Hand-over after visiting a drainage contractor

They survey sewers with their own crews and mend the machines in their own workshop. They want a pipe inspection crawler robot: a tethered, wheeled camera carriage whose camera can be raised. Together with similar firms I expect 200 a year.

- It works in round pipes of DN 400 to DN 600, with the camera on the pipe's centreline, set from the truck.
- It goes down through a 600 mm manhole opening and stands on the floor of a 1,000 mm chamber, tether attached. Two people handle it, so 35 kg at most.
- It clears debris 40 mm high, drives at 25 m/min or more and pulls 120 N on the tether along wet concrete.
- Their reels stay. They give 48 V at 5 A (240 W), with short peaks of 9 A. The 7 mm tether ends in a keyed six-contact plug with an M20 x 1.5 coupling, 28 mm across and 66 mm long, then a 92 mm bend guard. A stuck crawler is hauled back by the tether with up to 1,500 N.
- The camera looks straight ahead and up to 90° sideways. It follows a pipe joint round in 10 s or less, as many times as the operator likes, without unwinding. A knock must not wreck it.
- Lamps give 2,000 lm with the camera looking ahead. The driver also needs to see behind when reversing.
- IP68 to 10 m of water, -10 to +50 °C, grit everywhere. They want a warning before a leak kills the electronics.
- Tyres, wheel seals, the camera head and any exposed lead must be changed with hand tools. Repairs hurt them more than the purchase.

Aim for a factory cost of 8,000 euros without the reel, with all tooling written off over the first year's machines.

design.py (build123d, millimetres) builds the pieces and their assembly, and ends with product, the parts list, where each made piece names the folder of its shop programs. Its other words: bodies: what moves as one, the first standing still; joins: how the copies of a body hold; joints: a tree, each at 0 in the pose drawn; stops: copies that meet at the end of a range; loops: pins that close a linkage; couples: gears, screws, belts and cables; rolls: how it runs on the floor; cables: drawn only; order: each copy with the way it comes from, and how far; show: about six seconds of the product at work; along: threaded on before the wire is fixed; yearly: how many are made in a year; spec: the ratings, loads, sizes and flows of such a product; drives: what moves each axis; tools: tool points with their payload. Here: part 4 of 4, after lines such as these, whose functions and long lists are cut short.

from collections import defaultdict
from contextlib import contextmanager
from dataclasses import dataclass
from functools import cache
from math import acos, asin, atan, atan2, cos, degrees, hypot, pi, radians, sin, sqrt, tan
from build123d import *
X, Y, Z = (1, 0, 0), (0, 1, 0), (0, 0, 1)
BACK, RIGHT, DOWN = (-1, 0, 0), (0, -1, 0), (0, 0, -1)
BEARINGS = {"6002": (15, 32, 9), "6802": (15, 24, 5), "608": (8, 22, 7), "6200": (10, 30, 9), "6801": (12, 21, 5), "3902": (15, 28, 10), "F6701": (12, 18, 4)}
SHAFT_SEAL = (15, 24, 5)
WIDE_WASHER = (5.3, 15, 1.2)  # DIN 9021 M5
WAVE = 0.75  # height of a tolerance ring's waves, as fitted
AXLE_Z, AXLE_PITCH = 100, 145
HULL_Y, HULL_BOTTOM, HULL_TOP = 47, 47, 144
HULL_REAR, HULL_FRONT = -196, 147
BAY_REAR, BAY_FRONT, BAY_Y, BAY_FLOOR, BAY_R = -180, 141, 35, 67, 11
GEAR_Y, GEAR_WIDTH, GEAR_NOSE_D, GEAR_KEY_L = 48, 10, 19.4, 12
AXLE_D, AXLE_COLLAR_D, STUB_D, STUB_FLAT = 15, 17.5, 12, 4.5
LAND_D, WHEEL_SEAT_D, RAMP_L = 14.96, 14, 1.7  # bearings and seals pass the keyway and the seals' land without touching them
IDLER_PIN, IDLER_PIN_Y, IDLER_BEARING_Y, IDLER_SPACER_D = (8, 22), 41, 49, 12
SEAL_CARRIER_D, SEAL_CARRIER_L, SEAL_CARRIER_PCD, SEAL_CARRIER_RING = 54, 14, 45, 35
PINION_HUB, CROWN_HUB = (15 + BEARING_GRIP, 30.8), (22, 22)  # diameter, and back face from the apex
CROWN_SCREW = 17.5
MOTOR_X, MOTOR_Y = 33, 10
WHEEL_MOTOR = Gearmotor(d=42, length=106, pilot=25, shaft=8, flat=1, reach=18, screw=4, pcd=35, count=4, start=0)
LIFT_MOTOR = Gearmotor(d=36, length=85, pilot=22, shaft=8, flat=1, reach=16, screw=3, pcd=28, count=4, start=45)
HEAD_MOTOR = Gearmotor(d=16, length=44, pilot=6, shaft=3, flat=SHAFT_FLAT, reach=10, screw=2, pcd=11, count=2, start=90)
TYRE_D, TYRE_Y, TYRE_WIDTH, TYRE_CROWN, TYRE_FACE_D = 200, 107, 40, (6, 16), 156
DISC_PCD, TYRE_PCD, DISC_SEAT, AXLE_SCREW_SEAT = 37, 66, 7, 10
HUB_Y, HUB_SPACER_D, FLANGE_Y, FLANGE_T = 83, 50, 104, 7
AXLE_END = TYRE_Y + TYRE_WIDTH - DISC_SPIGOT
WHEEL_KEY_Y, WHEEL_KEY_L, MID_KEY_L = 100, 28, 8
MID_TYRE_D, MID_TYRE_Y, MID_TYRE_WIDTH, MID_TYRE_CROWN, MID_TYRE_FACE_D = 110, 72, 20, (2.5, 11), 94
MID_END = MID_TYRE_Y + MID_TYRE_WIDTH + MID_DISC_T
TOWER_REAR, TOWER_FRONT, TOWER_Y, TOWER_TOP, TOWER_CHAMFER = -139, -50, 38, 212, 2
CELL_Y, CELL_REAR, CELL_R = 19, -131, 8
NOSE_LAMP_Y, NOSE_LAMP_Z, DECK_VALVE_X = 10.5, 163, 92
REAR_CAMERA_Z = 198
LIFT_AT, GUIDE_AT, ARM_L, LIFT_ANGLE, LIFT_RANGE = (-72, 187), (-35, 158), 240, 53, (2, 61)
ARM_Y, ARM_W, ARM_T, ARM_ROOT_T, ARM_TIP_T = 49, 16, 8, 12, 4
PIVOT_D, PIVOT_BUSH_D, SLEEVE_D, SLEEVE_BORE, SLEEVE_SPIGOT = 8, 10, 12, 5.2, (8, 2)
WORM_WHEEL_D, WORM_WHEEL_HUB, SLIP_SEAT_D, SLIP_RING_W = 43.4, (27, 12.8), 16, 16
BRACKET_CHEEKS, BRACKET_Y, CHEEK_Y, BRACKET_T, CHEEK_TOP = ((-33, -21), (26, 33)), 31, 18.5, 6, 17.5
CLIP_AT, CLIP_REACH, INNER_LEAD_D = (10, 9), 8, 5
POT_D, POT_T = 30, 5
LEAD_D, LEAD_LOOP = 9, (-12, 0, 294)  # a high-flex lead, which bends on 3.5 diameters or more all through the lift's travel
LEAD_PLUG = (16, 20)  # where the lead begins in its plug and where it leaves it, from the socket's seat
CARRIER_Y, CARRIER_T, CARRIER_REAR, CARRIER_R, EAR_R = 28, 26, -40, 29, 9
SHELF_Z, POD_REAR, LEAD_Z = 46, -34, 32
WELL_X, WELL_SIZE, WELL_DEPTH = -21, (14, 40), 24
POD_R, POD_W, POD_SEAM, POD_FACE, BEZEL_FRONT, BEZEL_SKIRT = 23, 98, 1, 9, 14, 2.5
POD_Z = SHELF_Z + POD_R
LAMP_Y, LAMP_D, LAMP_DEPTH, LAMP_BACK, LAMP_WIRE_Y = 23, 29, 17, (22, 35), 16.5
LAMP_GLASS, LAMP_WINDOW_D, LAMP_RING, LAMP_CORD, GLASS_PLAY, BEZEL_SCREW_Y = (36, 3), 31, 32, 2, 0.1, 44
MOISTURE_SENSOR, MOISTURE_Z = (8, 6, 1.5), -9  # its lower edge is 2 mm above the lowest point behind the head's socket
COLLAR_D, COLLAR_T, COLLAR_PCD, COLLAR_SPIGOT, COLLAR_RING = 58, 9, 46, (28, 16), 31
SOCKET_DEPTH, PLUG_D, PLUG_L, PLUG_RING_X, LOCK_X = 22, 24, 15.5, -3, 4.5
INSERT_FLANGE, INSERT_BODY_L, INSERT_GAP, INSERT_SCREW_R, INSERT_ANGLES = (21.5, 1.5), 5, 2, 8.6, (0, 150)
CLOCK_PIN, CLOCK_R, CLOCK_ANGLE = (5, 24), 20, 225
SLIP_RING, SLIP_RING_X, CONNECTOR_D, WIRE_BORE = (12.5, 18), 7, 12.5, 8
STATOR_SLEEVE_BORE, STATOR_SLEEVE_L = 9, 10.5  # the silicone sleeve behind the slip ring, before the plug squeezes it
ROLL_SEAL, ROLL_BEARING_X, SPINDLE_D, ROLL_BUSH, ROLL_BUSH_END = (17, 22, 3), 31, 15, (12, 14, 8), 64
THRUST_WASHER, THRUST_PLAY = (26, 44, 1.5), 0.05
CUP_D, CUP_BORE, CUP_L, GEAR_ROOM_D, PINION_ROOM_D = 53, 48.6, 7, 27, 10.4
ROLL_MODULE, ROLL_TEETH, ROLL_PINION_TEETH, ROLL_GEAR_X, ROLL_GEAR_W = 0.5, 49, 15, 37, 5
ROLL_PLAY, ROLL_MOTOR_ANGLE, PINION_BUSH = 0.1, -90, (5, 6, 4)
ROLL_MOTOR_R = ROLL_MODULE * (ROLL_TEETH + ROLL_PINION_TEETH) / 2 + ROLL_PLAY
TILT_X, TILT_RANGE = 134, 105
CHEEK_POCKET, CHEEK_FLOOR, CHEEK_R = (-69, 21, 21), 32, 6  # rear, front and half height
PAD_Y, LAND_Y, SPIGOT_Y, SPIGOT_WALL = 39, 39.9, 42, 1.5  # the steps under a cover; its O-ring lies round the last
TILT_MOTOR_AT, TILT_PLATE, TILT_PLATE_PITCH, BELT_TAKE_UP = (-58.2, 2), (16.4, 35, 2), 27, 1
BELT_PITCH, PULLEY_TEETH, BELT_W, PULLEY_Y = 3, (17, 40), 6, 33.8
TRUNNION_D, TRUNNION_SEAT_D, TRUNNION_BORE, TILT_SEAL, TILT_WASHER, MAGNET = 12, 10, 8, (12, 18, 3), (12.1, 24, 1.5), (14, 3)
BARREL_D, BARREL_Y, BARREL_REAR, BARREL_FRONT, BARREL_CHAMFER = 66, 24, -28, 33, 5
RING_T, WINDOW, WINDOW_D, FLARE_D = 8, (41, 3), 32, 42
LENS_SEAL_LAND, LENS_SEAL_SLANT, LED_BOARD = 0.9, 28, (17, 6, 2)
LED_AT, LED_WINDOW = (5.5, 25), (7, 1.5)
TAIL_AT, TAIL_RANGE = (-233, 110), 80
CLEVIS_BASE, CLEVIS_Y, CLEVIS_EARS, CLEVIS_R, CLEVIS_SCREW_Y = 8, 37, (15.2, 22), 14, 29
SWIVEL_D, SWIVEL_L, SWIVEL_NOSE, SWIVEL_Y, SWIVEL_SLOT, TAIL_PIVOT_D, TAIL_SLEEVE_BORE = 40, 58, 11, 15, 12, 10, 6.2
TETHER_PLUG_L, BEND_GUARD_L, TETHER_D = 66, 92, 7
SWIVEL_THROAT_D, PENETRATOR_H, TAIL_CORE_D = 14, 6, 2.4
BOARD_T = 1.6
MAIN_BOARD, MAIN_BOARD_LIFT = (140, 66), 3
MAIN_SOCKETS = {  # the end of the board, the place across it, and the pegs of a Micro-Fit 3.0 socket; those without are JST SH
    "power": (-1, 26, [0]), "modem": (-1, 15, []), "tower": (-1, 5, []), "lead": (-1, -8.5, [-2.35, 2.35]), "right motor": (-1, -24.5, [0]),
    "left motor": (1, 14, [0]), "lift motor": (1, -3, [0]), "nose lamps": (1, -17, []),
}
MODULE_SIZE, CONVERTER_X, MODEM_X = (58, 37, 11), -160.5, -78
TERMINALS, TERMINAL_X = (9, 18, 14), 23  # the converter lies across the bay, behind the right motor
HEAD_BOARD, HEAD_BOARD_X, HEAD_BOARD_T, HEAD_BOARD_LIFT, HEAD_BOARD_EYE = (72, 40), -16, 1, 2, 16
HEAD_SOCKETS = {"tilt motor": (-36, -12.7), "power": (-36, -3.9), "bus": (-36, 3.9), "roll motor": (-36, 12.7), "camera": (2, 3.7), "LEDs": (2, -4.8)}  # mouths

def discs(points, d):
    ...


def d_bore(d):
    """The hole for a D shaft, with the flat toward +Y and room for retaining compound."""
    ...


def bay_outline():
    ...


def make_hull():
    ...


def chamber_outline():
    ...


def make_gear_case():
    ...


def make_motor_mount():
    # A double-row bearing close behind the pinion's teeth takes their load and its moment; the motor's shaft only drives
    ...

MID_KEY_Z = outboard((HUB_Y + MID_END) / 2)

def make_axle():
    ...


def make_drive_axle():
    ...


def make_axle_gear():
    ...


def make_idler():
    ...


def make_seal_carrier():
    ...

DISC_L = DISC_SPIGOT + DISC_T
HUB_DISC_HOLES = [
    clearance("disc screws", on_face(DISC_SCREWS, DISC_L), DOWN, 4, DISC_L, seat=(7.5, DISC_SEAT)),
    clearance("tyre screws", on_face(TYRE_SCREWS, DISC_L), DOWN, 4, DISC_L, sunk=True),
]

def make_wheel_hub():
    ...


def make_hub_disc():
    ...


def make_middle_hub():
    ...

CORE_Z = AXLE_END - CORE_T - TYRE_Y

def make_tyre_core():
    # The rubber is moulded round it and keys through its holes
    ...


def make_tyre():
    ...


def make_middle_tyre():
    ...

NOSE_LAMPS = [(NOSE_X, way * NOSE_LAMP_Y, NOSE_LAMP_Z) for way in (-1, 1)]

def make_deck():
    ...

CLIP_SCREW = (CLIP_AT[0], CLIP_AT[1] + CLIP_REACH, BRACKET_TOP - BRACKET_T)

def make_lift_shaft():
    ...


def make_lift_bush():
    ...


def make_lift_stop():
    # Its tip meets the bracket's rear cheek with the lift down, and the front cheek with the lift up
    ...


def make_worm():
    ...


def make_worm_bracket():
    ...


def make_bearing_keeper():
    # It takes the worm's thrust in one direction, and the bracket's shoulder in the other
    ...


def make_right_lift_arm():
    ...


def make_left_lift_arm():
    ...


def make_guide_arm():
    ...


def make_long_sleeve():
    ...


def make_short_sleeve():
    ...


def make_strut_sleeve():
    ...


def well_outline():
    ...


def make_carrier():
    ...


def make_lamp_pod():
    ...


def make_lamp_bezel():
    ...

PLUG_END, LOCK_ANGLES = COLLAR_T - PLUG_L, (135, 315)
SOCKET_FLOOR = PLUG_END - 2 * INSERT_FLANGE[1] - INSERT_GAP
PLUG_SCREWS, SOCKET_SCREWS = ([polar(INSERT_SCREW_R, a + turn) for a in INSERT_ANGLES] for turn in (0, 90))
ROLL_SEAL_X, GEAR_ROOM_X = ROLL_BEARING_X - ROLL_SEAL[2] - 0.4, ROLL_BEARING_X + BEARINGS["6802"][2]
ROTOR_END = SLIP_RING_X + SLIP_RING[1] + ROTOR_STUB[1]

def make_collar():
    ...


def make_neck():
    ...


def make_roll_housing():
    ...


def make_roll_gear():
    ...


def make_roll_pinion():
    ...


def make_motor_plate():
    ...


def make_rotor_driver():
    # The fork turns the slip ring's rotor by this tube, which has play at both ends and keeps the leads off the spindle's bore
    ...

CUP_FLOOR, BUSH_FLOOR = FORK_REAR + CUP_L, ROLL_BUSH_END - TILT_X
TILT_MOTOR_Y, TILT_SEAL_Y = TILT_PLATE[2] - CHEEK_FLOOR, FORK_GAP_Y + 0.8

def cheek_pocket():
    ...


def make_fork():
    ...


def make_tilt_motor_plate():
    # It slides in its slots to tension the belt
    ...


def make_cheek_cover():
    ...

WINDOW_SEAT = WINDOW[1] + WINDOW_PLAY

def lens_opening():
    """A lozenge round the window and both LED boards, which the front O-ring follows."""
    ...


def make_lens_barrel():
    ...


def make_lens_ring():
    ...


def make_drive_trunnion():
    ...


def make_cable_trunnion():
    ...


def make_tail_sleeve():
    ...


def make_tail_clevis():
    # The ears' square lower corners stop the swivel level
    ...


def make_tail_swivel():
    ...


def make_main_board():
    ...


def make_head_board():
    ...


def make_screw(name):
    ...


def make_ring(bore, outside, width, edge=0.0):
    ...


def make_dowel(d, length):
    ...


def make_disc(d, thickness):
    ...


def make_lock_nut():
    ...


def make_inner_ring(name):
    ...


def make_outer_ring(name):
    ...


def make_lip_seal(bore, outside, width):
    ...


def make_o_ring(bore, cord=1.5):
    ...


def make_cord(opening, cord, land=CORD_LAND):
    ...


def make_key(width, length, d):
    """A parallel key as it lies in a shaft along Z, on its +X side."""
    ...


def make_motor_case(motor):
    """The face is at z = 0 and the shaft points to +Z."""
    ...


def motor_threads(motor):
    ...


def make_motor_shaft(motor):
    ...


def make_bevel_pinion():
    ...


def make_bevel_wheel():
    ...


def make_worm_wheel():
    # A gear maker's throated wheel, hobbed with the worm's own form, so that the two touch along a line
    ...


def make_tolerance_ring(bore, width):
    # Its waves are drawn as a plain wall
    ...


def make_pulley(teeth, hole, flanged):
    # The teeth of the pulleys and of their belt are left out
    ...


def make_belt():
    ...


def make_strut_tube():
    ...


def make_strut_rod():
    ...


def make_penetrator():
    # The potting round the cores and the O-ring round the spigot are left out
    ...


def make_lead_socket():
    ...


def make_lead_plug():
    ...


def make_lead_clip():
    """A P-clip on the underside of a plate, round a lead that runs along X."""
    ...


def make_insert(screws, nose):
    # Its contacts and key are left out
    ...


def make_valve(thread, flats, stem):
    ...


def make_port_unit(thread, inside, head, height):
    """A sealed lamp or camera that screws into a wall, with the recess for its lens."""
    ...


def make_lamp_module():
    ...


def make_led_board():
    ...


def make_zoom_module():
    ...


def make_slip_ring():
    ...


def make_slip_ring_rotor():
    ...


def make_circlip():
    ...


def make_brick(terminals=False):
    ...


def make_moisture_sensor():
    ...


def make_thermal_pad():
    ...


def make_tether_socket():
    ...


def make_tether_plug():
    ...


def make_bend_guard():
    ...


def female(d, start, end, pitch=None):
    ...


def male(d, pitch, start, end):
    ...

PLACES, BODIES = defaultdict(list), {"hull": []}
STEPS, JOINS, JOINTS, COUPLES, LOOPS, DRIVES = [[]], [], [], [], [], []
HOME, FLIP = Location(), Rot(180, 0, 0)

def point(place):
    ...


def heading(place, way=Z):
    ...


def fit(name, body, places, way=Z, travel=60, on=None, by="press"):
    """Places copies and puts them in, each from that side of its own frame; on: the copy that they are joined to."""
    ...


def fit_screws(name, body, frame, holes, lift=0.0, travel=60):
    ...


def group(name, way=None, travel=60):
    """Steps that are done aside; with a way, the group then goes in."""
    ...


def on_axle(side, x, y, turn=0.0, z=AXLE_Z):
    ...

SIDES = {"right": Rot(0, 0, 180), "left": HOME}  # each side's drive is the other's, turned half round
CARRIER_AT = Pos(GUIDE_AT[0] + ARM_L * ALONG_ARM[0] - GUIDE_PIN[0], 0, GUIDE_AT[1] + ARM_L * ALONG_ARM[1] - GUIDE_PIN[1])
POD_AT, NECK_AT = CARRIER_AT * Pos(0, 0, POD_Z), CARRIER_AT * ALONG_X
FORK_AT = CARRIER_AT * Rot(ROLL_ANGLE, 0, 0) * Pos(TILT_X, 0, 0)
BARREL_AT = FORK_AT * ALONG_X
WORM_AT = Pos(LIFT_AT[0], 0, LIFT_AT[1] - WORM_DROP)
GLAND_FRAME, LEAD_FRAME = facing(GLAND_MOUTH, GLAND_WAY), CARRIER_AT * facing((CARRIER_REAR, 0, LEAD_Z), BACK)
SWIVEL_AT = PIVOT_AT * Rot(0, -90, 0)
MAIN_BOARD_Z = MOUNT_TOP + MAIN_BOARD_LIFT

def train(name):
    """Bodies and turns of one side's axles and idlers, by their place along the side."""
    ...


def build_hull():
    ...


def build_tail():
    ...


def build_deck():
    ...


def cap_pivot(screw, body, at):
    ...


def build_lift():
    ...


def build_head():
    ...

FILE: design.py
def build_wheels():
    tyres = []
    for name, side in SIDES.items():
        for x, (body, turn) in train(name)[0].items():
            at = on_axle(side, x, 0, turn)
            if x == 0:
                fit("Middle key", body, at * Pos(0, 0, HULL_Y + MID_KEY_Z), X, 10)
                with group(body, heading(at)):
                    hub = fit("Middle hub", body, at * Pos(0, 0, MID_TYRE_Y))
                    fit("Middle tyre", body, at * Pos(0, 0, MID_TYRE_Y), DOWN, on=hub, by="glue")
                cap_pivot("Shaft screw with thread lock", body, at * Pos(0, 0, MID_END))
                continue
            fit("Wheel key", body, at * Pos(0, 0, WHEEL_KEY_Y), X, 10)
            disc_at = at * Pos(0, 0, AXLE_END)
            with group(body, heading(at), 80):
                fit("Wheel hub", body, at * Pos(0, 0, HUB_Y))
                with group(f"{body} tyre", heading(at)):
                    core = fit("Tyre core", body, at * Pos(0, 0, TYRE_Y + CORE_Z))
                    tyres.append([body, fit("Tyre", body, at * Pos(0, 0, TYRE_Y), on=core, by="overmould")])
                fit("Hub disc", body, disc_at)
                fit_screws("Disc screw", body, disc_at, HUB_DISC_HOLES[0])
                fit_screws("Tyre screw", body, disc_at, HUB_DISC_HOLES[1])
            fit("Wheel screw with thread lock", body, disc_at * Pos(0, 0, DISC_L - AXLE_SCREW_SEAT))
    return tyres


def build_tether():
    at = SWIVEL_AT * Pos(0, 0, SWIVEL_L)
    with group("tether end", BACK):
        plug = fit("Tether plug", "tail", at)
        fit("Bend guard", "tail", at * Pos(0, 0, TETHER_PLUG_L), on=plug, by="crimp")


build_hull()
build_tail()
build_deck()
build_lift()
build_head()
TYRES = build_wheels()
build_tether()

SCREWS = {  # all are set with thread lock
    "Module screw": "ISO10642 M3x16", "Motor screw": "ISO7380 M4x16", "Mount screw": "ISO4762 M5x16", "Bevel set screw": "ISO4026 M4x6",
    "Case screw": "ISO4762 M4x20", "Seal carrier screw": "ISO4762 M3x16", "Clevis screw": "ISO4762 M6x16", "Main board screw": "ISO4762 M3x10",
    "Keeper screw": "ISO7380 M4x12", "Lift motor screw": "ISO4762 M3x12", "Worm set screw": "ISO4026 M4x4", "Bracket screw": "ISO4762 M4x12",
    "Clip screw": "ISO4762 M3x6", "Deck screw": "ISO10642 M4x12", "Nose screw": "ISO4762 M4x12", "Collar screw": "ISO10642 M4x16",
    "Bezel screw": "ISO10642 M2.5x10", "Pod screw": "ISO4762 M4x50", "Insert screw": "ISO7045 M2x5", "Knee screw": "ISO7380 M5x22",
    "Shaft screw with thread lock": "ISO7380 M5x10", "Lug screw": "ISO7380 M5x30", "Carrier screw": "ISO4762 M5x40", "Guide screw": "ISO7380 M5x22",
    "Lens ring screw": "ISO4762 M3x10", "Head motor screw": "ISO10642 M2x5", "Plate screw": "ISO7045 M2.5x6", "Housing screw": "ISO10642 M2.5x10",
    "Head board screw": "ISO7045 M2x6", "Cover screw": "ISO10642 M2.5x8", "Lock screw": "ISO4026 M4x16", "Disc screw": "ISO4762 M4x16",
    "Tyre screw": "ISO10642 M4x30", "Wheel screw with thread lock": "ISO4762 M8x20", "Tail screw with thread lock": "ISO7380 M6x16",
    "Camera screw": "ISO7045 M2.5x6",
}


def copies(name, piece=None):
    piece = piece or make_screw(SCREWS[name])
    return [at * piece for at in PLACES[name]]


if __name__ == "__main__":
    assembly = Compound(children=[
        *copies("Hull", make_hull()),  # Hull
        *copies("Gear case", make_gear_case()),  # Gear case
        *copies("Motor mount", make_motor_mount()),  # Motor mount
        *copies("Axle", make_axle()),  # Axle
        *copies("Drive axle", make_drive_axle()),  # Drive axle
        *copies("Axle gear", make_axle_gear()),  # Axle gear
        *copies("Idler", make_idler()),  # Idler
        *copies("Seal carrier", make_seal_carrier()),  # Seal carrier
        *copies("Wheel hub", make_wheel_hub()),  # Wheel hub
        *copies("Hub disc", make_hub_disc()),  # Hub disc
        *copies("Middle hub", make_middle_hub()),  # Middle hub
        *copies("Tyre", make_tyre()),  # Tyre
        *copies("Tyre core", make_tyre_core()),  # Tyre core
        *copies("Middle tyre", make_middle_tyre()),  # Middle tyre
        *copies("Deck", make_deck()),  # Deck
        *copies("Lift shaft", make_lift_shaft()),  # Lift shaft
        *copies("Lift bush", make_lift_bush()),  # Lift bush
        *copies("Worm wheel", make_worm_wheel()),  # Worm wheel
        *copies("Worm", make_worm()),  # Worm
        *copies("Worm bracket", make_worm_bracket()),  # Worm bracket
        *copies("Bearing keeper", make_bearing_keeper()),  # Bearing keeper
        *copies("Lift stop", make_lift_stop()),  # Lift stop
        *copies("Right lift arm", make_right_lift_arm()),  # Right lift arm
        *copies("Left lift arm", make_left_lift_arm()),  # Left lift arm
        *copies("Guide arm", make_guide_arm()),  # Guide arm
        *copies("Long sleeve", make_long_sleeve()),  # Long sleeve
        *copies("Short sleeve", make_short_sleeve()),  # Short sleeve
        *copies("Strut sleeve", make_strut_sleeve()),  # Strut sleeve
        *copies("Carrier", make_carrier()),  # Carrier
        *copies("Lamp pod", make_lamp_pod()),  # Lamp pod
        *copies("Lamp bezel", make_lamp_bezel()),  # Lamp bezel
        *copies("Collar", make_collar()),  # Collar
        *copies("Neck", make_neck()),  # Neck
        *copies("Roll housing", make_roll_housing()),  # Roll housing
        *copies("Roll gear", make_roll_gear()),  # Roll gear
        *copies("Roll pinion", make_roll_pinion()),  # Roll pinion
        *copies("Motor plate", make_motor_plate()),  # Motor plate
        *copies("Rotor driver", make_rotor_driver()),  # Rotor driver
        *copies("Fork", make_fork()),  # Fork
        *copies("Cheek cover", make_cheek_cover()),  # Cheek cover
        *copies("Lens barrel", make_lens_barrel()),  # Lens barrel
        *copies("Lens ring", make_lens_ring()),  # Lens ring
        *copies("Tilt motor plate", make_tilt_motor_plate()),  # Tilt motor plate
        *copies("Drive trunnion", make_drive_trunnion()),  # Drive trunnion
        *copies("Cable trunnion", make_cable_trunnion()),  # Cable trunnion
        *copies("Tail clevis", make_tail_clevis()),  # Tail clevis
        *copies("Tail swivel", make_tail_swivel()),  # Tail swivel
        *copies("Tail sleeve", make_tail_sleeve()),  # Tail sleeve
        *copies("Main board", make_main_board()),  # Main board
        *copies("Head board", make_head_board()),  # Head board
        *copies("Tether modem", make_brick()),  # Tether modem
        *copies("Power converter", make_brick(terminals=True)),  # Power converter
        *copies("Thermal pad", make_thermal_pad()),  # Thermal pad
        *copies("Mount dowel", make_dowel(4, 12)),  # Mount dowel
        *copies("Wheel motor", make_motor_case(WHEEL_MOTOR)),  # Wheel motor
        *copies("Wheel motor shaft", make_motor_shaft(WHEEL_MOTOR)),  # Wheel motor shaft
        *copies("Bevel pinion", make_bevel_pinion()),  # Bevel pinion
        *copies("Bevel wheel", make_bevel_wheel()),  # Bevel wheel
        *copies("Gear key", make_key(5, GEAR_KEY_L, AXLE_D)),  # Gear key
        *copies("Wheel key", make_key(5, WHEEL_KEY_L, WHEEL_SEAT_D)),  # Wheel key
        *copies("Middle key", make_key(4, MID_KEY_L, STUB_D)),  # Middle key
        *copies("Lift tolerance ring", make_tolerance_ring(SLIP_SEAT_D, SLIP_RING_W)),  # Lift tolerance ring
        *copies("Roll tolerance ring", make_tolerance_ring(SPINDLE_D, ROLL_GEAR_W)),  # Roll tolerance ring
        *copies("Tilt tolerance ring", make_tolerance_ring(TRUNNION_SEAT_D, BELT_W)),  # Tilt tolerance ring
        *copies("Idler pin", make_dowel(*IDLER_PIN)),  # Idler pin
        *copies("Idler spacer", make_ring(8.1, IDLER_SPACER_D, IDLER_BEARING_Y - HULL_Y)),  # Idler spacer
        *copies("Case cord", make_cord(chamber_outline(), 2)),  # Case cord
        *copies("Deck cord", make_cord(bay_outline(), 2, 1.3)),  # Deck cord
        *copies("Carrier O-ring", make_o_ring(SEAL_CARRIER_RING)),  # Carrier O-ring
        *copies("Shaft seal", make_lip_seal(*SHAFT_SEAL)),  # Shaft seal
        *copies("Tail penetrator", make_penetrator()),  # Tail penetrator
        *copies("Tether socket", make_tether_socket()),  # Tether socket
        *copies("Tether plug", make_tether_plug()),  # Tether plug
        *copies("Bend guard", make_bend_guard()),  # Bend guard
        *copies("Main board spacer", make_ring(3.2, 6, MAIN_BOARD_LIFT)),  # Main board spacer
        *copies("Head board spacer", make_ring(2.2, 4, HEAD_BOARD_LIFT)),  # Head board spacer
        *copies("Rear camera", make_port_unit(16, 24, 20, 5)),  # Rear camera
        *copies("Rear camera lens", make_disc(16.9, 2)),  # Rear camera lens
        *copies("Nose lamp", make_port_unit(14, 16, 19, 5)),  # Nose lamp
        *copies("Nose lamp lens", make_disc(15.9, 2)),  # Nose lamp lens
        *copies("Lead socket", make_lead_socket()),  # Lead socket
        *copies("Lead plug", make_lead_plug()),  # Lead plug
        *copies("Lead clip", make_lead_clip()),  # Lead clip
        *copies("Deck valve", make_valve(10, 16, 3)),  # Deck valve
        *copies("Head valve", make_valve(6, 13, 15)),  # Head valve
        *copies("Relief valve", make_valve(6, 13, 1)),  # Relief valve
        *copies("Lift potentiometer", make_ring(19.1, POT_D, POT_T)),  # Lift potentiometer
        *copies("Lift potentiometer rotor", make_ring(AXLE_D + 0.02, 19, POT_T, 0.3)),  # Lift potentiometer rotor
        *copies("Bush O-ring", make_o_ring(19.5)),  # Bush O-ring
        *copies("Lift motor", make_motor_case(LIFT_MOTOR)),  # Lift motor
        *copies("Lift motor shaft", make_motor_shaft(LIFT_MOTOR)),  # Lift motor shaft
        *copies("Pivot bush", make_ring(PIVOT_D, PIVOT_BUSH_D, ARM_TIP_T, 0.3)),  # Pivot bush
        *copies("Pivot washer", make_ring(*WIDE_WASHER)),  # Pivot washer
        *copies("Lug nut", make_lock_nut()),  # Lug nut
        *copies("Gas strut", make_strut_tube()),  # Gas strut
        *copies("Gas strut rod", make_strut_rod()),  # Gas strut rod
        *copies("Collar O-ring", make_o_ring(COLLAR_RING)),  # Collar O-ring
        *copies("Head socket", make_insert(SOCKET_SCREWS, INSERT_GAP)),  # Head socket
        *copies("Head plug", make_insert([(x, -y) for x, y in PLUG_SCREWS], 0)),  # Head plug
        *copies("Well O-ring", make_cord(well_outline(), 1.5)),  # Well O-ring
        *copies("Lamp module", make_lamp_module()),  # Lamp module
        *copies("Moisture sensor", make_moisture_sensor()),  # Moisture sensor
        *copies("Lamp O-ring", make_o_ring(LAMP_RING, LAMP_CORD)),  # Lamp O-ring
        *copies("Lamp glass", make_disc(*LAMP_GLASS)),  # Lamp glass
        *copies("Zoom camera", make_zoom_module()),  # Zoom camera
        *copies("Lens window", make_disc(*WINDOW)),  # Lens window
        *copies("Lens LED board", make_led_board()),  # Lens LED board
        *copies("LED window", make_disc(*LED_WINDOW)),  # LED window
        *copies("Lens O-ring", make_cord(lens_opening(), 1.5, LENS_SEAL_LAND)),  # Lens O-ring
        *copies("Roll seal", make_lip_seal(*ROLL_SEAL)),  # Roll seal
        *copies("Tilt seal", make_lip_seal(*TILT_SEAL)),  # Tilt seal
        *copies("Cup O-ring", make_o_ring(CUP_D - 2.5)),  # Cup O-ring
        *copies("Plug O-ring", make_o_ring(PLUG_D - 2.5)),  # Plug O-ring
        *copies("Clocking pin", make_dowel(*CLOCK_PIN)),  # Clocking pin
        *copies("Slip ring", make_slip_ring()),  # Slip ring
        *copies("Slip ring rotor", make_slip_ring_rotor()),  # Slip ring rotor
        *copies("Slip ring sleeve", make_ring(STATOR_SLEEVE_BORE, CONNECTOR_D, STATOR_SLEEVE_L)),  # Slip ring sleeve
        *copies("Roll bush", make_ring(*ROLL_BUSH, 0.3)),  # Roll bush
        *copies("Pinion bush", make_ring(*PINION_BUSH, 0.2)),  # Pinion bush
        *copies("Tilt washer", make_ring(*TILT_WASHER)),  # Tilt washer
        *copies("Tilt magnet", make_ring(TRUNNION_SEAT_D + 0.05, *MAGNET)),  # Tilt magnet
        *copies("Thrust washer", make_ring(*THRUST_WASHER)),  # Thrust washer
        *copies("Roll spacer", make_ring(15.1, 17.6, ROLL_GEAR_X - GEAR_ROOM_X)),  # Roll spacer
        *copies("Spindle circlip", make_circlip()),  # Spindle circlip
        *copies("Head motor", make_motor_case(HEAD_MOTOR)),  # Head motor
        *copies("Head motor shaft", make_motor_shaft(HEAD_MOTOR)),  # Head motor shaft
        *copies("Motor pulley", make_pulley(PULLEY_TEETH[0], d_bore(HEAD_MOTOR.shaft), flanged=True)),  # Motor pulley
        *copies("Tilt pulley", make_pulley(PULLEY_TEETH[1], discs([(0, 0)], TRUNNION_SEAT_D + 2 * WAVE), flanged=False)),  # Tilt pulley
        *copies("Tilt belt", make_belt()),  # Tilt belt
        *copies("Cheek O-ring", make_cord(cheek_pocket(), 1.5, SPIGOT_WALL - 0.25)),  # Cheek O-ring
        *copies("Bearing 6002 inner ring", make_inner_ring("6002")),  # Bearing 6002 inner ring
        *copies("Bearing 6002 outer ring", make_outer_ring("6002")),  # Bearing 6002 outer ring
        *copies("Bearing 6802 inner ring", make_inner_ring("6802")),  # Bearing 6802 inner ring
        *copies("Bearing 6802 outer ring", make_outer_ring("6802")),  # Bearing 6802 outer ring
        *copies("Bearing 608 inner ring", make_inner_ring("608")),  # Bearing 608 inner ring

        *copies("Bearing 608 outer ring", make_outer_ring("608")),  # Bearing 608 outer ring
        *copies("Bearing 6200 inner ring", make_inner_ring("6200")),  # Bearing 6200 inner ring
        *copies("Bearing 6200 outer ring", make_outer_ring("6200")),  # Bearing 6200 outer ring
        *copies("Bearing 6801 inner ring", make_inner_ring("6801")),  # Bearing 6801 inner ring
        *copies("Bearing 6801 outer ring", make_outer_ring("6801")),  # Bearing 6801 outer ring
        *copies("Bearing 3902 inner ring", make_inner_ring("3902")),  # Bearing 3902 inner ring
        *copies("Bearing 3902 outer ring", make_outer_ring("3902")),  # Bearing 3902 outer ring
        *copies("Bearing F6701 inner ring", make_inner_ring("F6701")),  # Bearing F6701 inner ring
        *copies("Bearing F6701 outer ring", make_outer_ring("F6701")),  # Bearing F6701 outer ring
        *copies("Module screw"),  # Module screw
        *copies("Motor screw"),  # Motor screw
        *copies("Mount screw"),  # Mount screw
        *copies("Bevel set screw"),  # Bevel set screw
        *copies("Case screw"),  # Case screw
        *copies("Seal carrier screw"),  # Seal carrier screw
        *copies("Clevis screw"),  # Clevis screw
        *copies("Tail screw with thread lock"),  # Tail screw with thread lock
        *copies("Main board screw"),  # Main board screw
        *copies("Keeper screw"),  # Keeper screw
        *copies("Clip screw"),  # Clip screw
        *copies("Insert screw"),  # Insert screw
        *copies("Lift motor screw"),  # Lift motor screw
        *copies("Worm set screw"),  # Worm set screw
        *copies("Bracket screw"),  # Bracket screw
        *copies("Deck screw"),  # Deck screw
        *copies("Nose screw"),  # Nose screw
        *copies("Collar screw"),  # Collar screw
        *copies("Bezel screw"),  # Bezel screw
        *copies("Pod screw"),  # Pod screw
        *copies("Knee screw"),  # Knee screw
        *copies("Shaft screw with thread lock"),  # Shaft screw with thread lock
        *copies("Lug screw"),  # Lug screw
        *copies("Carrier screw"),  # Carrier screw
        *copies("Guide screw"),  # Guide screw
        *copies("Camera screw"),  # Camera screw
        *copies("Lens ring screw"),  # Lens ring screw
        *copies("Head motor screw"),  # Head motor screw
        *copies("Plate screw"),  # Plate screw
        *copies("Housing screw"),  # Housing screw
        *copies("Head board screw"),  # Head board screw
        *copies("Cover screw"),  # Cover screw
        *copies("Lock screw"),  # Lock screw
        *copies("Disc screw"),  # Disc screw
        *copies("Tyre screw"),  # Tyre screw
        *copies("Wheel screw with thread lock"),  # Wheel screw with thread lock
    ])

ALUMINIUM, STAINLESS, BRONZE = "aluminium 6061-T6", "stainless steel 304", "phosphor bronze"
GEAR_STEEL, WORM_STEEL, SHAFT_STEEL = "case-hardening steel 16MnCr5", "alloy steel 42CrMo4", "stainless steel 420"
RED, GREY, BRIGHT, STEEL, DARK, RUBBER = "#a81c3c anodised", "#5a5c60 anodised", "aluminium", "stainless steel", "blackened steel", "black rubber"
WHEEL_MOTOR_NAME = "DC gear motor 24 V 90 W, 42 mm, 36:1, 4.7 N m at 102 rpm, with encoder"
LIFT_MOTOR_NAME = "DC gear motor 24 V 20 W, 36 mm, 139:1, 2 N m at 30 rpm, with encoder"
HEAD_MOTOR_NAME = "DC gear motor 12 V 2.5 W, 16 mm, 380:1, 0.35 N m at 25 rpm, with encoder"
STRUT_NAME = "gas spring 6/15, 50 N, stroke 80, with eyes"
POT_NAME = "hollow-shaft potentiometer 5 k, bore 15"
SLIP_RING_NAME = "capsule slip ring 12.5 mm, 12 ways of 2 A, with flying leads and a 5 mm rotor stub, 4 across flats"
OTHER_BEARINGS = {"3902": ("double-row angular contact ball bearing 3902, 15x28x10", 12), "F6701": ("flanged ball bearing F6701, 12x18x4", 1.5)}


def made(name, material, finish):
    return {name: {"folder": name.lower().replace(" ", "_"), "material": material, "finish": finish}}


def bought(name, grams, finish, material=None, **more):
    return {"bought": name, "grams": grams, "finish": finish, **({"material": material} if material else {}), **more}


def seal(name, grams):
    return bought(name, grams, RUBBER, "rubber NBR")


def wire(d, body, frame, *stops, finish=RUBBER):
    """stops: (point, direction) in that frame, or (point, direction, body, frame) where the cable passes to another body."""
    stops = [(*stop, body, frame)[:4] for stop in stops]
    return {"d": d, "finish": finish, "through": [[on, point(at * Pos(*p)), heading(at, Vector(way).normalized())] for p, way, on, at in stops]}


def main_socket(name):
    end, y, pegs = MAIN_SOCKETS[name]
    return (end * MAIN_BOARD[0] / 2, y, MAIN_BOARD_Z + BOARD_T + (4 if pegs else 1.5)), (-end, 0, 0)


def head_socket(name):
    x, y = HEAD_SOCKETS[name]
    return (HEAD_BOARD_X + x, CHEEK_FLOOR + HEAD_BOARD_LIFT + HEAD_BOARD_T + 1.5, -y), X if x < 0 else BACK


BLUE = "#1690d8 plastic"
TAIL_END, MODULE_TOP = SWIVEL_L + TETHER_PLUG_L + BEND_GUARD_L, BAY_FLOOR + MODULE_SIZE[2]
WELL_INLET = ((CARRIER_REAR + 8, 0, LEAD_Z), X)
TERMINAL_TOP, CLIP_Z = MODULE_TOP + TERMINALS[2], WORM_AT.position.Z + CLIP_SCREW[2] - INNER_LEAD_D / 2 - 0.9
TOWER_LEAD = (-116, 0, 152), DOWN
MOTOR_END, MOTOR_CAP = MOTOR_X + 0.95 * WHEEL_MOTOR.length, AXLE_Z + 0.85 * WHEEL_MOTOR.d / 2

# Supply rails
#   48 V 5 A     and 9 A at peak, by the tether and the tail pigtail to the converter. The reel isolates it, fuses it and makes up for
#                the tether's loss; the reel's stop button cuts it, and every drive with it
#   24 V 16.7 A  from the converter, which limits its current there and shuts down on a short, to main board J1 and the three bridges.
#                Each thin branch has its own fuse: pod lamps F2, modem F3, nose lamps F4
#   12 V 3 A     main board U7 (TPS5430): by F5 the rear camera, and by F6, the lift lead and the slip ring the whole head
#   3.3 V 0.2 A  main board U8 (step-down) and head board U4: controllers, encoders, potentiometer, pressure sensors and inclinometers
# Motors and sensors. The worm and the head's gearing hold without brakes, and each of the three has a friction clutch; there is no fan
#   right wheel motor, 3.8 A, 6.5 A peak, and encoder   U1 (DRV8873), J5
#   left wheel motor, 3.8 A, 6.5 A peak, and encoder    U2 (DRV8873), J6
#   both wheel motors, when there is no power           K1 and K2 (changeover relays, 24 V coils), which then short them
#   lift motor, 0.9 A, limited to 0.94 A, and encoder   U5 (DRV8871), J7
#   lift potentiometer and rear camera                  analogue input of U6 and video to the modem, J3
#   pod lamps 0.7 A, nose lamps 0.2 A                   Q1 by J4 and the lift lead, Q2 by J8
#   roll and tilt motors, 0.5 A peak, and encoders      head board U1 (DRV8848), J2 and J3
#   roll and tilt angles after power-up or a slip       head board U6, by gravity, and U7, by the magnet on the cable trunnion
#   zoom camera, and lens LEDs 0.7 A                    head board J4, and U5 by J6; their leads pass through the cable trunnion
#   moisture sensor in the carrier                      the head board's controller, by two ways of the slip ring
CABLES = [
    wire(TETHER_D, "tail", SWIVEL_AT, ((0, 0, SWIVEL_L + TETHER_PLUG_L - 12), Z), ((0, 0, TAIL_END), Z),
         ((-535, 85, 45), (-0.3, 1, -0.6), "hull", HOME), ((-525, 220, TETHER_D / 2), (0.25, 1, 0), "hull", HOME), finish=BLUE),
    # Two supply cores and the data pair lie side by side, and are free to bend from the penetrator to the back of the socket
    *[wire(TAIL_CORE_D, "hull", HOME, ((0, y, SWIVEL_L - 10), DOWN, "tail", SWIVEL_AT), ((0, y, CLEVIS_R + 18), DOWN, "tail", SWIVEL_AT),
           ((HULL_REAR - PENETRATOR_H, y, TAIL_AT[1]), X), ((BAY_REAR + 2, y, TAIL_AT[1]), X), *rest)
      for y, rest in ((-2.6, [((CONVERTER_X - 4, -TERMINAL_X, TERMINAL_TOP), DOWN)]), (0, [((CONVERTER_X + 4, -TERMINAL_X, TERMINAL_TOP), DOWN)]),
                      (2.6, [((-140, 17, 105), (1, 0.2, -0.1)), ((-108, 18, 100), (1, -0.1, -0.3)), ((MODEM_X - 16, 15, MODULE_TOP), DOWN)]))],
    *[wire(3, "hull", HOME, ((CONVERTER_X + 4 * way, TERMINAL_X, TERMINAL_TOP), Z), ((-140, 26 - 1.6 * way, 118), (1, 0, 0.6)), ((-96, 26 - 1.6 * way, 131.6), X), main_socket("power"))
      for way in (-1, 1)],
    wire(3, "hull", HOME, ((MODEM_X - 8, 15, MODULE_TOP), Z), ((-100, 15.5, 113), Z), ((-84, 15, 129.1), X), main_socket("modem")),
    # Wheel motors
    wire(4.5, "hull", HOME, ((-MOTOR_END, -MOTOR_Y, MOTOR_CAP), Z), ((-119, -13, 132.5), (1, -0.3, 0)), main_socket("right motor")),
    wire(4.5, "hull", HOME, ((MOTOR_END, MOTOR_Y, MOTOR_CAP), Z), ((119, 11, 132.5), BACK), main_socket("left motor")),
    # The deck's leads lie in loops, so that it can be lifted off before they are unplugged
    wire(3.5, "hull", HOME, ((BRACKET_CHEEKS[1][1] + LIFT_MOTOR.length, 0, 0), X, "hull", WORM_AT), ((78, 0, 157), (1, 0, -0.2)), ((103, -2, 145), (1, 0, -0.6)),
         ((120, -3, 139.5), X), ((133, -16, 138), RIGHT), ((120, -29, 136), BACK), ((101, -17, 133.5), (-1, 0.9, 0)), ((81, -3, 131.6), BACK), main_socket("lift motor")),
    wire(2, "hull", HOME, ((LIFT_AT[0] - POT_D / 2, CELL_Y - POT_T / 2, LIFT_AT[1]), BACK), ((-104, 16, 186), (-1, 0, -0.2)), ((-114, 11, 168), (-0.1, -0.6, -1)), TOWER_LEAD),
    wire(2.5, "hull", HOME, ((TOWER_REAR + 24, 0, REAR_CAMERA_Z), X), ((-106.5, 0, 189.5), DOWN), ((-112, 0, 174), (-0.5, 0, -1)), TOWER_LEAD),
    wire(3, "hull", HOME, TOWER_LEAD, ((-128, -2, 140), BACK), ((-159, -4, 140), BACK), ((-171, 8, 140), Y), ((-159, 20, 140), X), ((-120, 19, 139.5), X),
         ((-88, 5, 129.1), X), main_socket("tower")),
    *[wire(1.3, "hull", HOME, ((x - 16, y + core, z), BACK), ((99, y + core, 156), DOWN), ((105, 13 + k, 142), (0.7, 0.6, -0.5)), ((125, 27 + k, 138), X),
           ((135 + k, 17, 138), RIGHT), ((125, 6 - k, 136), BACK), ((100, -8 - k, 128), (-1, -0.5, 0)), ((82, -17 - k, 129.1), BACK), main_socket("nose lamps"))
      for x, y, z in NOSE_LAMPS for core in (-1, 1) for k in [0.7 * core + 1.4 * y / NOSE_LAMP_Y]],
    # Lift lead: inside, it goes down the duct beside the motor and under the bracket's foot, where it is clipped; its outer loop stays between the arms
    wire(INNER_LEAD_D, "hull", HOME, ((0, 0, -8), DOWN, "hull", GLAND_FRAME), ((-33.5, 7, 183.5), (-0.2, 0.9, -0.4)), ((-32, 21.7, 164), DOWN), ((-32, 21.7, 150), DOWN),
         ((-34, 16, 137.5), (-0.5, -0.7, -0.5)), ((-50, CLIP_AT[1], CLIP_Z), BACK), ((-104, CLIP_AT[1], CLIP_Z), BACK), ((-145, 12, 130), BACK), ((-164, -7, 133), RIGHT),
         ((-145, -26, 138), X), ((-114, -17, 135), (1, 0.4, -0.2)), ((-84, -8.5, 131.6), X), main_socket("lead")),
    wire(LEAD_D, "hull", GLAND_FRAME, *[((0, 0, z), Z) for z in LEAD_PLUG], (LEAD_LOOP, Z, "lift arms", HOME),
         *[((0, 0, z), DOWN, "carrier", LEAD_FRAME) for z in LEAD_PLUG[::-1]], finish=BLUE),
    # The pigtail of the carrier's socket branches to the lamps and the head's socket; the plugs of its branches lie in the well, and are left out
    *[wire(1.3, "carrier", CARRIER_AT, WELL_INLET, ((WELL_X - 1, way * 8, LEAD_Z + 3 + core), (0.3, way, 0.7)), ((WELL_X, way * LAMP_WIRE_Y + core, SHELF_Z + 2), Z),
           ((WELL_X, way * LAMP_WIRE_Y + core, POD_Z - 10), Z), ((POD_FACE - LAMP_DEPTH, way * (LAMP_Y - 3) + core, POD_Z), X)) for way in (-1, 1) for core in (-1, 1)],
    wire(3, "carrier", CARRIER_AT, WELL_INLET, ((WELL_X + 1, 0, SHELF_Z - WELL_DEPTH), DOWN), ((WELL_X + 1, 0, 9), DOWN), ((SOCKET_FLOOR - INSERT_BODY_L, 0, 1), (1, 0, -1))),
    # The moisture sensor's lead, from the back of the head's socket
    wire(1, "carrier", CARRIER_AT, ((SOCKET_FLOOR - INSERT_BODY_L, 4, 0), BACK), ((MOISTURE_SENSOR[2] / 2 - SOCKET_DEPTH, 3, MOISTURE_Z + MOISTURE_SENSOR[1] / 2), DOWN)),
    # Each side of the slip ring, then the head's own leads; no plug is wider than the bores that it passes. The rotor's leads turn with the driver, inside it
    wire(4, "carrier", NECK_AT, ((0, 0, PLUG_END + INSERT_BODY_L), Z), ((0, 0, SLIP_RING_X), Z)),
    *[wire(1.6, "fork", FORK_AT, ((ROTOR_END - TILT_X, 0, z), X), ((BUSH_FLOOR - 2.4, 0, z), X), ((-67.4, 5, z), Y),
           ((-66, 19, z - 2), (0.3, 1, 0.2)), ((-61, 30, 3 * z), (0.3, 1, 0)), head_socket(name)) for name, z in (("power", 0.9), ("bus", -0.9))],
    wire(1.5, "fork", FORK_AT, ((TILT_MOTOR_AT[0], TILT_MOTOR_Y + HEAD_MOTOR.length, 7), Y), ((-59, 30, 9), Y), head_socket("tilt motor")),
    wire(1.5, "fork", FORK_AT, ((-50, 0.85 * HEAD_MOTOR.d / 2, -ROLL_MOTOR_R + 1), Y), ((-59, 30, -13), Y), head_socket("roll motor")),
    wire(2.4, "fork", FORK_AT, ((12.5, 0, 0), X, "lens", BARREL_AT), ((0, PULLEY_Y + 1, 0), Y), ((-6, 39.6, -2), BACK), head_socket("camera")),
    *[wire(1.2, "fork", FORK_AT, ((0, way * 22, BARREL_FRONT - 1), (0, -way, -1), "lens", BARREL_AT), ((0, way * 20.4, 29), DOWN, "lens", BARREL_AT),
           ((4, way * 16, 27), (1, -0.5 * way, 0), "lens", BARREL_AT), ((14.6, way * 7, 26), (0.2, -way, -0.8), "lens", BARREL_AT),
           ((14.6, way * 2.4, 8), DOWN, "lens", BARREL_AT), ((21, way * 2.4, 0), X, "lens", BARREL_AT), ((0, PULLEY_Y + 1, way * 2.4), Y),
           ((-6, 39.6, 3 + way), BACK), head_socket("LEDs")) for way in (-1, 1)],
]

product = {
    "name": "Tethered pipe inspection crawler robot",
    "yearly": 200,
    "pieces": {
        **made("Hull", ALUMINIUM, RED),
        **made("Gear case", ALUMINIUM, RED),
        **made("Motor mount", ALUMINIUM, BRIGHT),
        **made("Axle", SHAFT_STEEL, STEEL),
        **made("Drive axle", SHAFT_STEEL, STEEL),
        **made("Axle gear", GEAR_STEEL, DARK),
        **made("Idler", GEAR_STEEL, DARK),
        **made("Seal carrier", STAINLESS, STEEL),
        **made("Wheel hub", ALUMINIUM, BRIGHT),
        **made("Hub disc", ALUMINIUM, BRIGHT),
        **made("Middle hub", ALUMINIUM, BRIGHT),
        **made("Tyre", "rubber NR", RUBBER),
        **made("Tyre core", ALUMINIUM, BRIGHT),
        **made("Middle tyre", "rubber NR", RUBBER),
        **made("Deck", ALUMINIUM, GREY),
        **made("Lift shaft", SHAFT_STEEL, STEEL),
        **made("Lift bush", BRONZE, "bronze"),
        **made("Worm", WORM_STEEL, DARK),
        **made("Worm bracket", ALUMINIUM, BRIGHT),
        **made("Bearing keeper", STAINLESS, STEEL),
        **made("Lift stop", STAINLESS, STEEL),
        **made("Right lift arm", STAINLESS, STEEL),
        **made("Left lift arm", STAINLESS, STEEL),
        **made("Guide arm", STAINLESS, STEEL),
        **made("Long sleeve", STAINLESS, STEEL),
        **made("Short sleeve", STAINLESS, STEEL),
        **made("Strut sleeve", STAINLESS, STEEL),
        **made("Carrier", ALUMINIUM, RED),
        **made("Lamp pod", ALUMINIUM, RED),
        **made("Lamp bezel", STAINLESS, STEEL),
        **made("Collar", STAINLESS, STEEL),
        **made("Neck", SHAFT_STEEL, STEEL),
        **made("Roll housing", ALUMINIUM, BRIGHT),
        **made("Roll gear", WORM_STEEL, DARK),
        **made("Roll pinion", WORM_STEEL, DARK),
        **made("Motor plate", STAINLESS, STEEL),
        **made("Fork", ALUMINIUM, RED),
        **made("Cheek cover", ALUMINIUM, RED),
        **made("Lens barrel", ALUMINIUM, RED),
        **made("Lens ring", ALUMINIUM, RED),
        **made("Tilt motor plate", STAINLESS, STEEL),
        **made("Drive trunnion", SHAFT_STEEL, STEEL),
        **made("Cable trunnion", SHAFT_STEEL, STEEL),
        **made("Tail clevis", ALUMINIUM, RED),
        **made("Tail swivel", ALUMINIUM, RED),
        **made("Tail sleeve", STAINLESS, STEEL),
        **made("Main board", "FR4", "green plastic"),
        **made("Head board", "FR4", "green plastic"),
        **made("Rotor driver", ALUMINIUM, BRIGHT),
        "Tether modem": bought("potted tether modem and video encoder 24 V 5 W, with a plug for the data pair", 45, "black plastic"),
        "Power converter": bought("quarter-brick DC-DC converter on a screw terminal adapter, 36 to 75 V in, 24 V 400 W out", 110, "black plastic"),
        "Thermal pad": bought("self-adhesive thermal gap pad 13x14x3.3, 6 W/m K", 2, "grey plastic", "silicone"),
        "Mount dowel": {"bought": "ISO2338 4x12"},
        "Wheel motor": bought(WHEEL_MOTOR_NAME, 680, "zinc steel", threads=motor_threads(WHEEL_MOTOR)),
        "Wheel motor shaft": bought(WHEEL_MOTOR_NAME, 20, STEEL),
        "Bevel pinion": bought("case-hardened straight bevel pinion, module 1.25, 16 teeth, D bore 8, ground hub 15", 19, DARK, GEAR_STEEL),
        "Worm wheel": bought("throated worm wheel CuSn12, module 1.5, 26 teeth, for a one-start worm of 18, bored for a tolerance ring", 125, "bronze", BRONZE),
        "Bevel wheel": bought("case-hardened straight bevel gear, module 1.25, 32 teeth, D bore 12", 53, DARK, GEAR_STEEL,
                              threads=[female(4, (0, STUB_FLAT, CROWN_SCREW), (0, CROWN_HUB[0] / 2, CROWN_SCREW))]),
        "Gear key": bought("parallel key DIN 6885 A 5x5x12", 2, "steel", "steel C45"),
        "Wheel key": bought("parallel key DIN 6885 A 5x5x28", 5, STEEL, STAINLESS),
        "Middle key": bought("parallel key DIN 6885 A 4x4x8", 1, STEEL, STAINLESS),
        "Lift tolerance ring": bought("tolerance ring 16x16, slips at 22 N m", 3, STEEL, "spring steel"),
        "Roll tolerance ring": bought("tolerance ring 15x5, slips at 2.2 N m", 0.5, STEEL, "spring steel"),
        "Tilt tolerance ring": bought("tolerance ring 10x6, slips at 1.6 N m", 0.4, STEEL, "spring steel"),
        "Idler pin": {"bought": "ISO2338 8x22"},
        "Idler spacer": bought("spacer ring 8x12x2", 1, STEEL, STAINLESS),
        "Case cord": seal("spliced O-ring cord 2 mm, 910 long", 4),
        "Deck cord": seal("spliced O-ring cord 2 mm, 780 long", 3),
        "Carrier O-ring": {"bought": "ORING 35x1.5"},
        "Shaft seal": seal("radial lip seal 15x24x5 with dust lip, packed with grease", 3),
        "Tail penetrator": bought("plug-in cable penetrator 12x8 with flange 15x6 and O-ring, potted round the tail's cores", 10, STEEL, STAINLESS),
        "Tether socket": bought("keyed IP68 tether socket, 6 contacts, M20, with high-flex PUR leads", 55, STEEL, STAINLESS, threads=[male(20, 1.5, 0, -10), male(20, 1.5, 5, 18)]),
        "Tether plug": bought("keyed IP68 tether plug, 6 contacts, with aramid anchor", 130, STEEL, STAINLESS, threads=[female(20, (0, 0, 5), (0, 0, 18), 1.5)]),
        "Bend guard": bought("tapered bend guard for 7 mm cable", 30, STEEL, STAINLESS),
        "Main board spacer": bought("aluminium spacer 3.2x6x3", 0.2, BRIGHT, ALUMINIUM),
        "Head board spacer": bought("aluminium spacer 2.2x4x2", 0.1, BRIGHT, ALUMINIUM),
        "Rear camera": bought("IP68 rear camera 12 V 1 W with LED ring, M16, with face seal", 30, STEEL, STAINLESS, threads=[male(16, 1, 0, -7)]),
        "Rear camera lens": bought("window disc 17x2", 1, "clear", "glass"),
        "Nose lamp": bought("IP68 LED lamp 24 V 2 W, M14, with face seal", 18, STEEL, STAINLESS, threads=[male(14, 1, 0, -7)]),
        "Nose lamp lens": bought("diffusing lens 16x2", 1, "white plastic", "PC"),
        # The lift lead is a plug-in spare
        "Lead socket": bought("keyed IP68 bulkhead socket M16, 8 contacts, with face seal and pigtail", 22, "nickel", "brass", threads=[male(16, 1.5, 0, -8), male(16, 1, 5.5, 14)]),
        "Lead plug": bought("keyed IP68 plug M16, 8 contacts, moulded on its lead", 25, "nickel", "brass", threads=[female(16, (0, 0, 5.5), (0, 0, 14), 1)]),
        "Lead clip": bought("nylon P-clip for a 5 mm cable", 0.3, "white plastic", "PA6"),
        "Deck valve": bought("capped nitrogen fill valve M10x1 with seal", 10, STEEL, STAINLESS, threads=[male(10, 1, 0, -6)]),
        "Head valve": bought("capped nitrogen fill valve M6 with seal", 10, STEEL, STAINLESS, threads=[male(6, 1, 0, -6)]),
        "Relief valve": bought("pressure relief valve M6 with seal", 5, STEEL, STAINLESS, threads=[male(6, 1, 0, -6)]),
        "Lift potentiometer": bought(POT_NAME, 6, "black plastic", "PBT-GF30"),
        "Lift potentiometer rotor": bought(POT_NAME, 2, "white plastic", "PBT-GF30"),
        "Bush O-ring": {"bought": "ORING 19.5x1.5"},
        "Lift motor": bought(LIFT_MOTOR_NAME, 370, "zinc steel", threads=motor_threads(LIFT_MOTOR)),
        "Lift motor shaft": bought(LIFT_MOTOR_NAME, 15, STEEL),
        "Pivot bush": bought("polymer plain bush 8x10x4", 0.2, "dark grey plastic", "acetal (POM)"),
        "Pivot washer": bought("wide washer DIN 9021 M5", 1.5, STEEL, STAINLESS),
        "Lug nut": {"bought": "ISO7040 M5", "finish": STEEL},
        "Gas strut": bought(STRUT_NAME, 70, "dark grey paint", STAINLESS),
        "Gas strut rod": bought(STRUT_NAME, 35, "chrome", STAINLESS),
        "Collar O-ring": {"bought": "ORING 31x1.5"},
        "Head socket": bought("keyed flanged socket insert, 12 contacts, with pigtail and plug", 3, "black plastic", "PBT-GF30"),
        "Head plug": bought("keyed flanged plug insert, 12 contacts", 3, "black plastic", "PBT-GF30"),
        "Well O-ring": seal("O-ring 34x1.5, laid in an oblong groove", 0.3),
        "Lamp module": bought("triple LED module with optic and driver, 24 V 8 W, 1000 lm, dims from 55 C at its base and is off at 60 C, with plug", 14, "white plastic", ALUMINIUM),
        "Moisture sensor": bought("bare-track moisture sensor 8x6x1.5 with leads", 0.2, "green plastic", "FR4"),
        "Lamp O-ring": {"bought": "ORING 32x2"},
        "Lamp glass": bought("toughened glass disc 36x3", 8, "clear", "glass"),
        "Zoom camera": bought("10x zoom camera module 12 V 3 W, with mounting bracket", 70, "black plastic"),
        "Lens window": bought("coated toughened glass disc 41x3", 10, "clear", "glass"),
        "Lens LED board": bought("two white 1 W LEDs in series, 260 lm, on an aluminium board 17x6 with thermal pad", 0.6, "white plastic", ALUMINIUM),
        "LED window": bought("toughened glass disc 7x1.5", 0.15, "clear", "glass"),
        "Lens O-ring": seal("O-ring 50x1.5, laid in a lozenge groove", 0.4),
        "Roll seal": seal("radial lip seal 17x22x3", 1),
        "Tilt seal": seal("radial lip seal 12x18x3", 1),
        "Cup O-ring": {"bought": "ORING 50.5x1.5"},
        "Plug O-ring": {"bought": "ORING 21.5x1.5"},
        "Clocking pin": {"bought": "ISO2338 5x24", "finish": STEEL},
        "Slip ring": bought(SLIP_RING_NAME, 6, "black plastic", "PC"),
        "Slip ring rotor": bought(SLIP_RING_NAME, 2, "black plastic", "PC"),
        "Slip ring sleeve": bought(f"silicone tube {STATOR_SLEEVE_BORE}x{CONNECTOR_D}, 50 Shore A, {STATOR_SLEEVE_L} long", 0.7, "white plastic", "silicone"),
        "Roll bush": bought("polymer plain bush 12x14x8", 0.5, "dark grey plastic", "acetal (POM)"),
        "Pinion bush": bought("polymer plain bush 5x6x4", 0.05, "dark grey plastic", "acetal (POM)"),
        "Tilt washer": bought("polymer thrust washer 12x24x1.5", 0.7, "dark grey plastic", "acetal (POM)"),
        "Tilt magnet": bought("ring magnet 14x10x3, magnetised across its diameter", 1.7, "nickel"),
        "Thrust washer": bought("polymer thrust washer 26x44x1.5", 2, "dark grey plastic", "acetal (POM)"),
        "Roll spacer": bought("spacer ring 15x17.6x1", 0.5, STEEL, STAINLESS),
        "Spindle circlip": bought("circlip DIN 471 15x1", 0.7, DARK, "spring steel", flexible=True),
        "Head motor": bought(HEAD_MOTOR_NAME, 38, "zinc steel", threads=motor_threads(HEAD_MOTOR)),
        "Head motor shaft": bought(HEAD_MOTOR_NAME, 1, STEEL),
        "Motor pulley": bought("HTD 3M pulley, 17 teeth, flanged, D bore 3", 4, BRIGHT, ALUMINIUM),
        "Tilt pulley": bought("HTD 3M pulley, 40 teeth, bore 11.5", 19, BRIGHT, ALUMINIUM),
        "Tilt belt": bought("toothed belt HTD 204-3M, 6 wide", 3, RUBBER, "rubber CR"),
        "Cheek O-ring": seal("O-ring 83x1.5, stretched round an oblong spigot", 0.6),
        **{f"Bearing {size} {ring} ring": bought(*OTHER_BEARINGS[size], STEEL, "bearing steel 100Cr6") if size in OTHER_BEARINGS else {"bought": f"BEARING {size}"}
           for size in BEARINGS for ring in ("inner", "outer")},
        **{name: {"bought": size, "finish": STEEL} for name, size in SCREWS.items()},
    },
    "bodies": BODIES,
    "joins": JOINS,
    "joints": JOINTS,
    "stops": [{"joint": "tail", "at": 0, "between": ["Tail swivel-1", "Tail clevis-1"]},
              *[{"joint": "lift", "at": angle - LIFT_ANGLE, "between": ["Lift stop-1", "Worm bracket-1"]} for angle in LIFT_RANGE]],
    "loops": LOOPS,
    "couples": COUPLES,
    "drives": DRIVES,
    "rolls": {"along": X, "wheels": [tyre for tyre in TYRES if "front" in tyre[0]]},
    # It carries nothing but its own camera
    "tools": [{"on": "Lens window-1", "at": point(BARREL_AT * Pos(0, 0, BARREL_FRONT + WINDOW_SEAT)), "payload_kg": 0}],
    "cables": CABLES,
    "order": STEPS[0],
    "show": [
        {"move": {"lift": LIFT_RANGE[0] - LIFT_ANGLE}, "seconds": 1},
        {"light": True, "seconds": 0.3},
        {"move": {"roll": 300}, "seconds": 1.3},
        {"move": {"lift": 0}, "seconds": 1},
        {"move": {"camera tilt": 90}, "seconds": 0.8},
        {"move": {"camera roll": 360}, "seconds": 1.6},
        {"move": {"camera tilt": 0}, "seconds": 0.6},
    ],
    # At the rated pull it takes 182 W for the wheels, 25 W for the lamps, 15 W for cameras, boards and modem, and 17 W for the converter's loss
    "spec": {"grams": 25000, "volts": 48, "watts": 240, "ip": 68, "celsius": [-10, 50], "use": "outdoor, wet",
             "loads": [{"on": "Tail swivel-1", "newtons": 1500, "way": BACK, "at": point(SWIVEL_AT * Pos(0, 0, SWIVEL_L))}]},
}
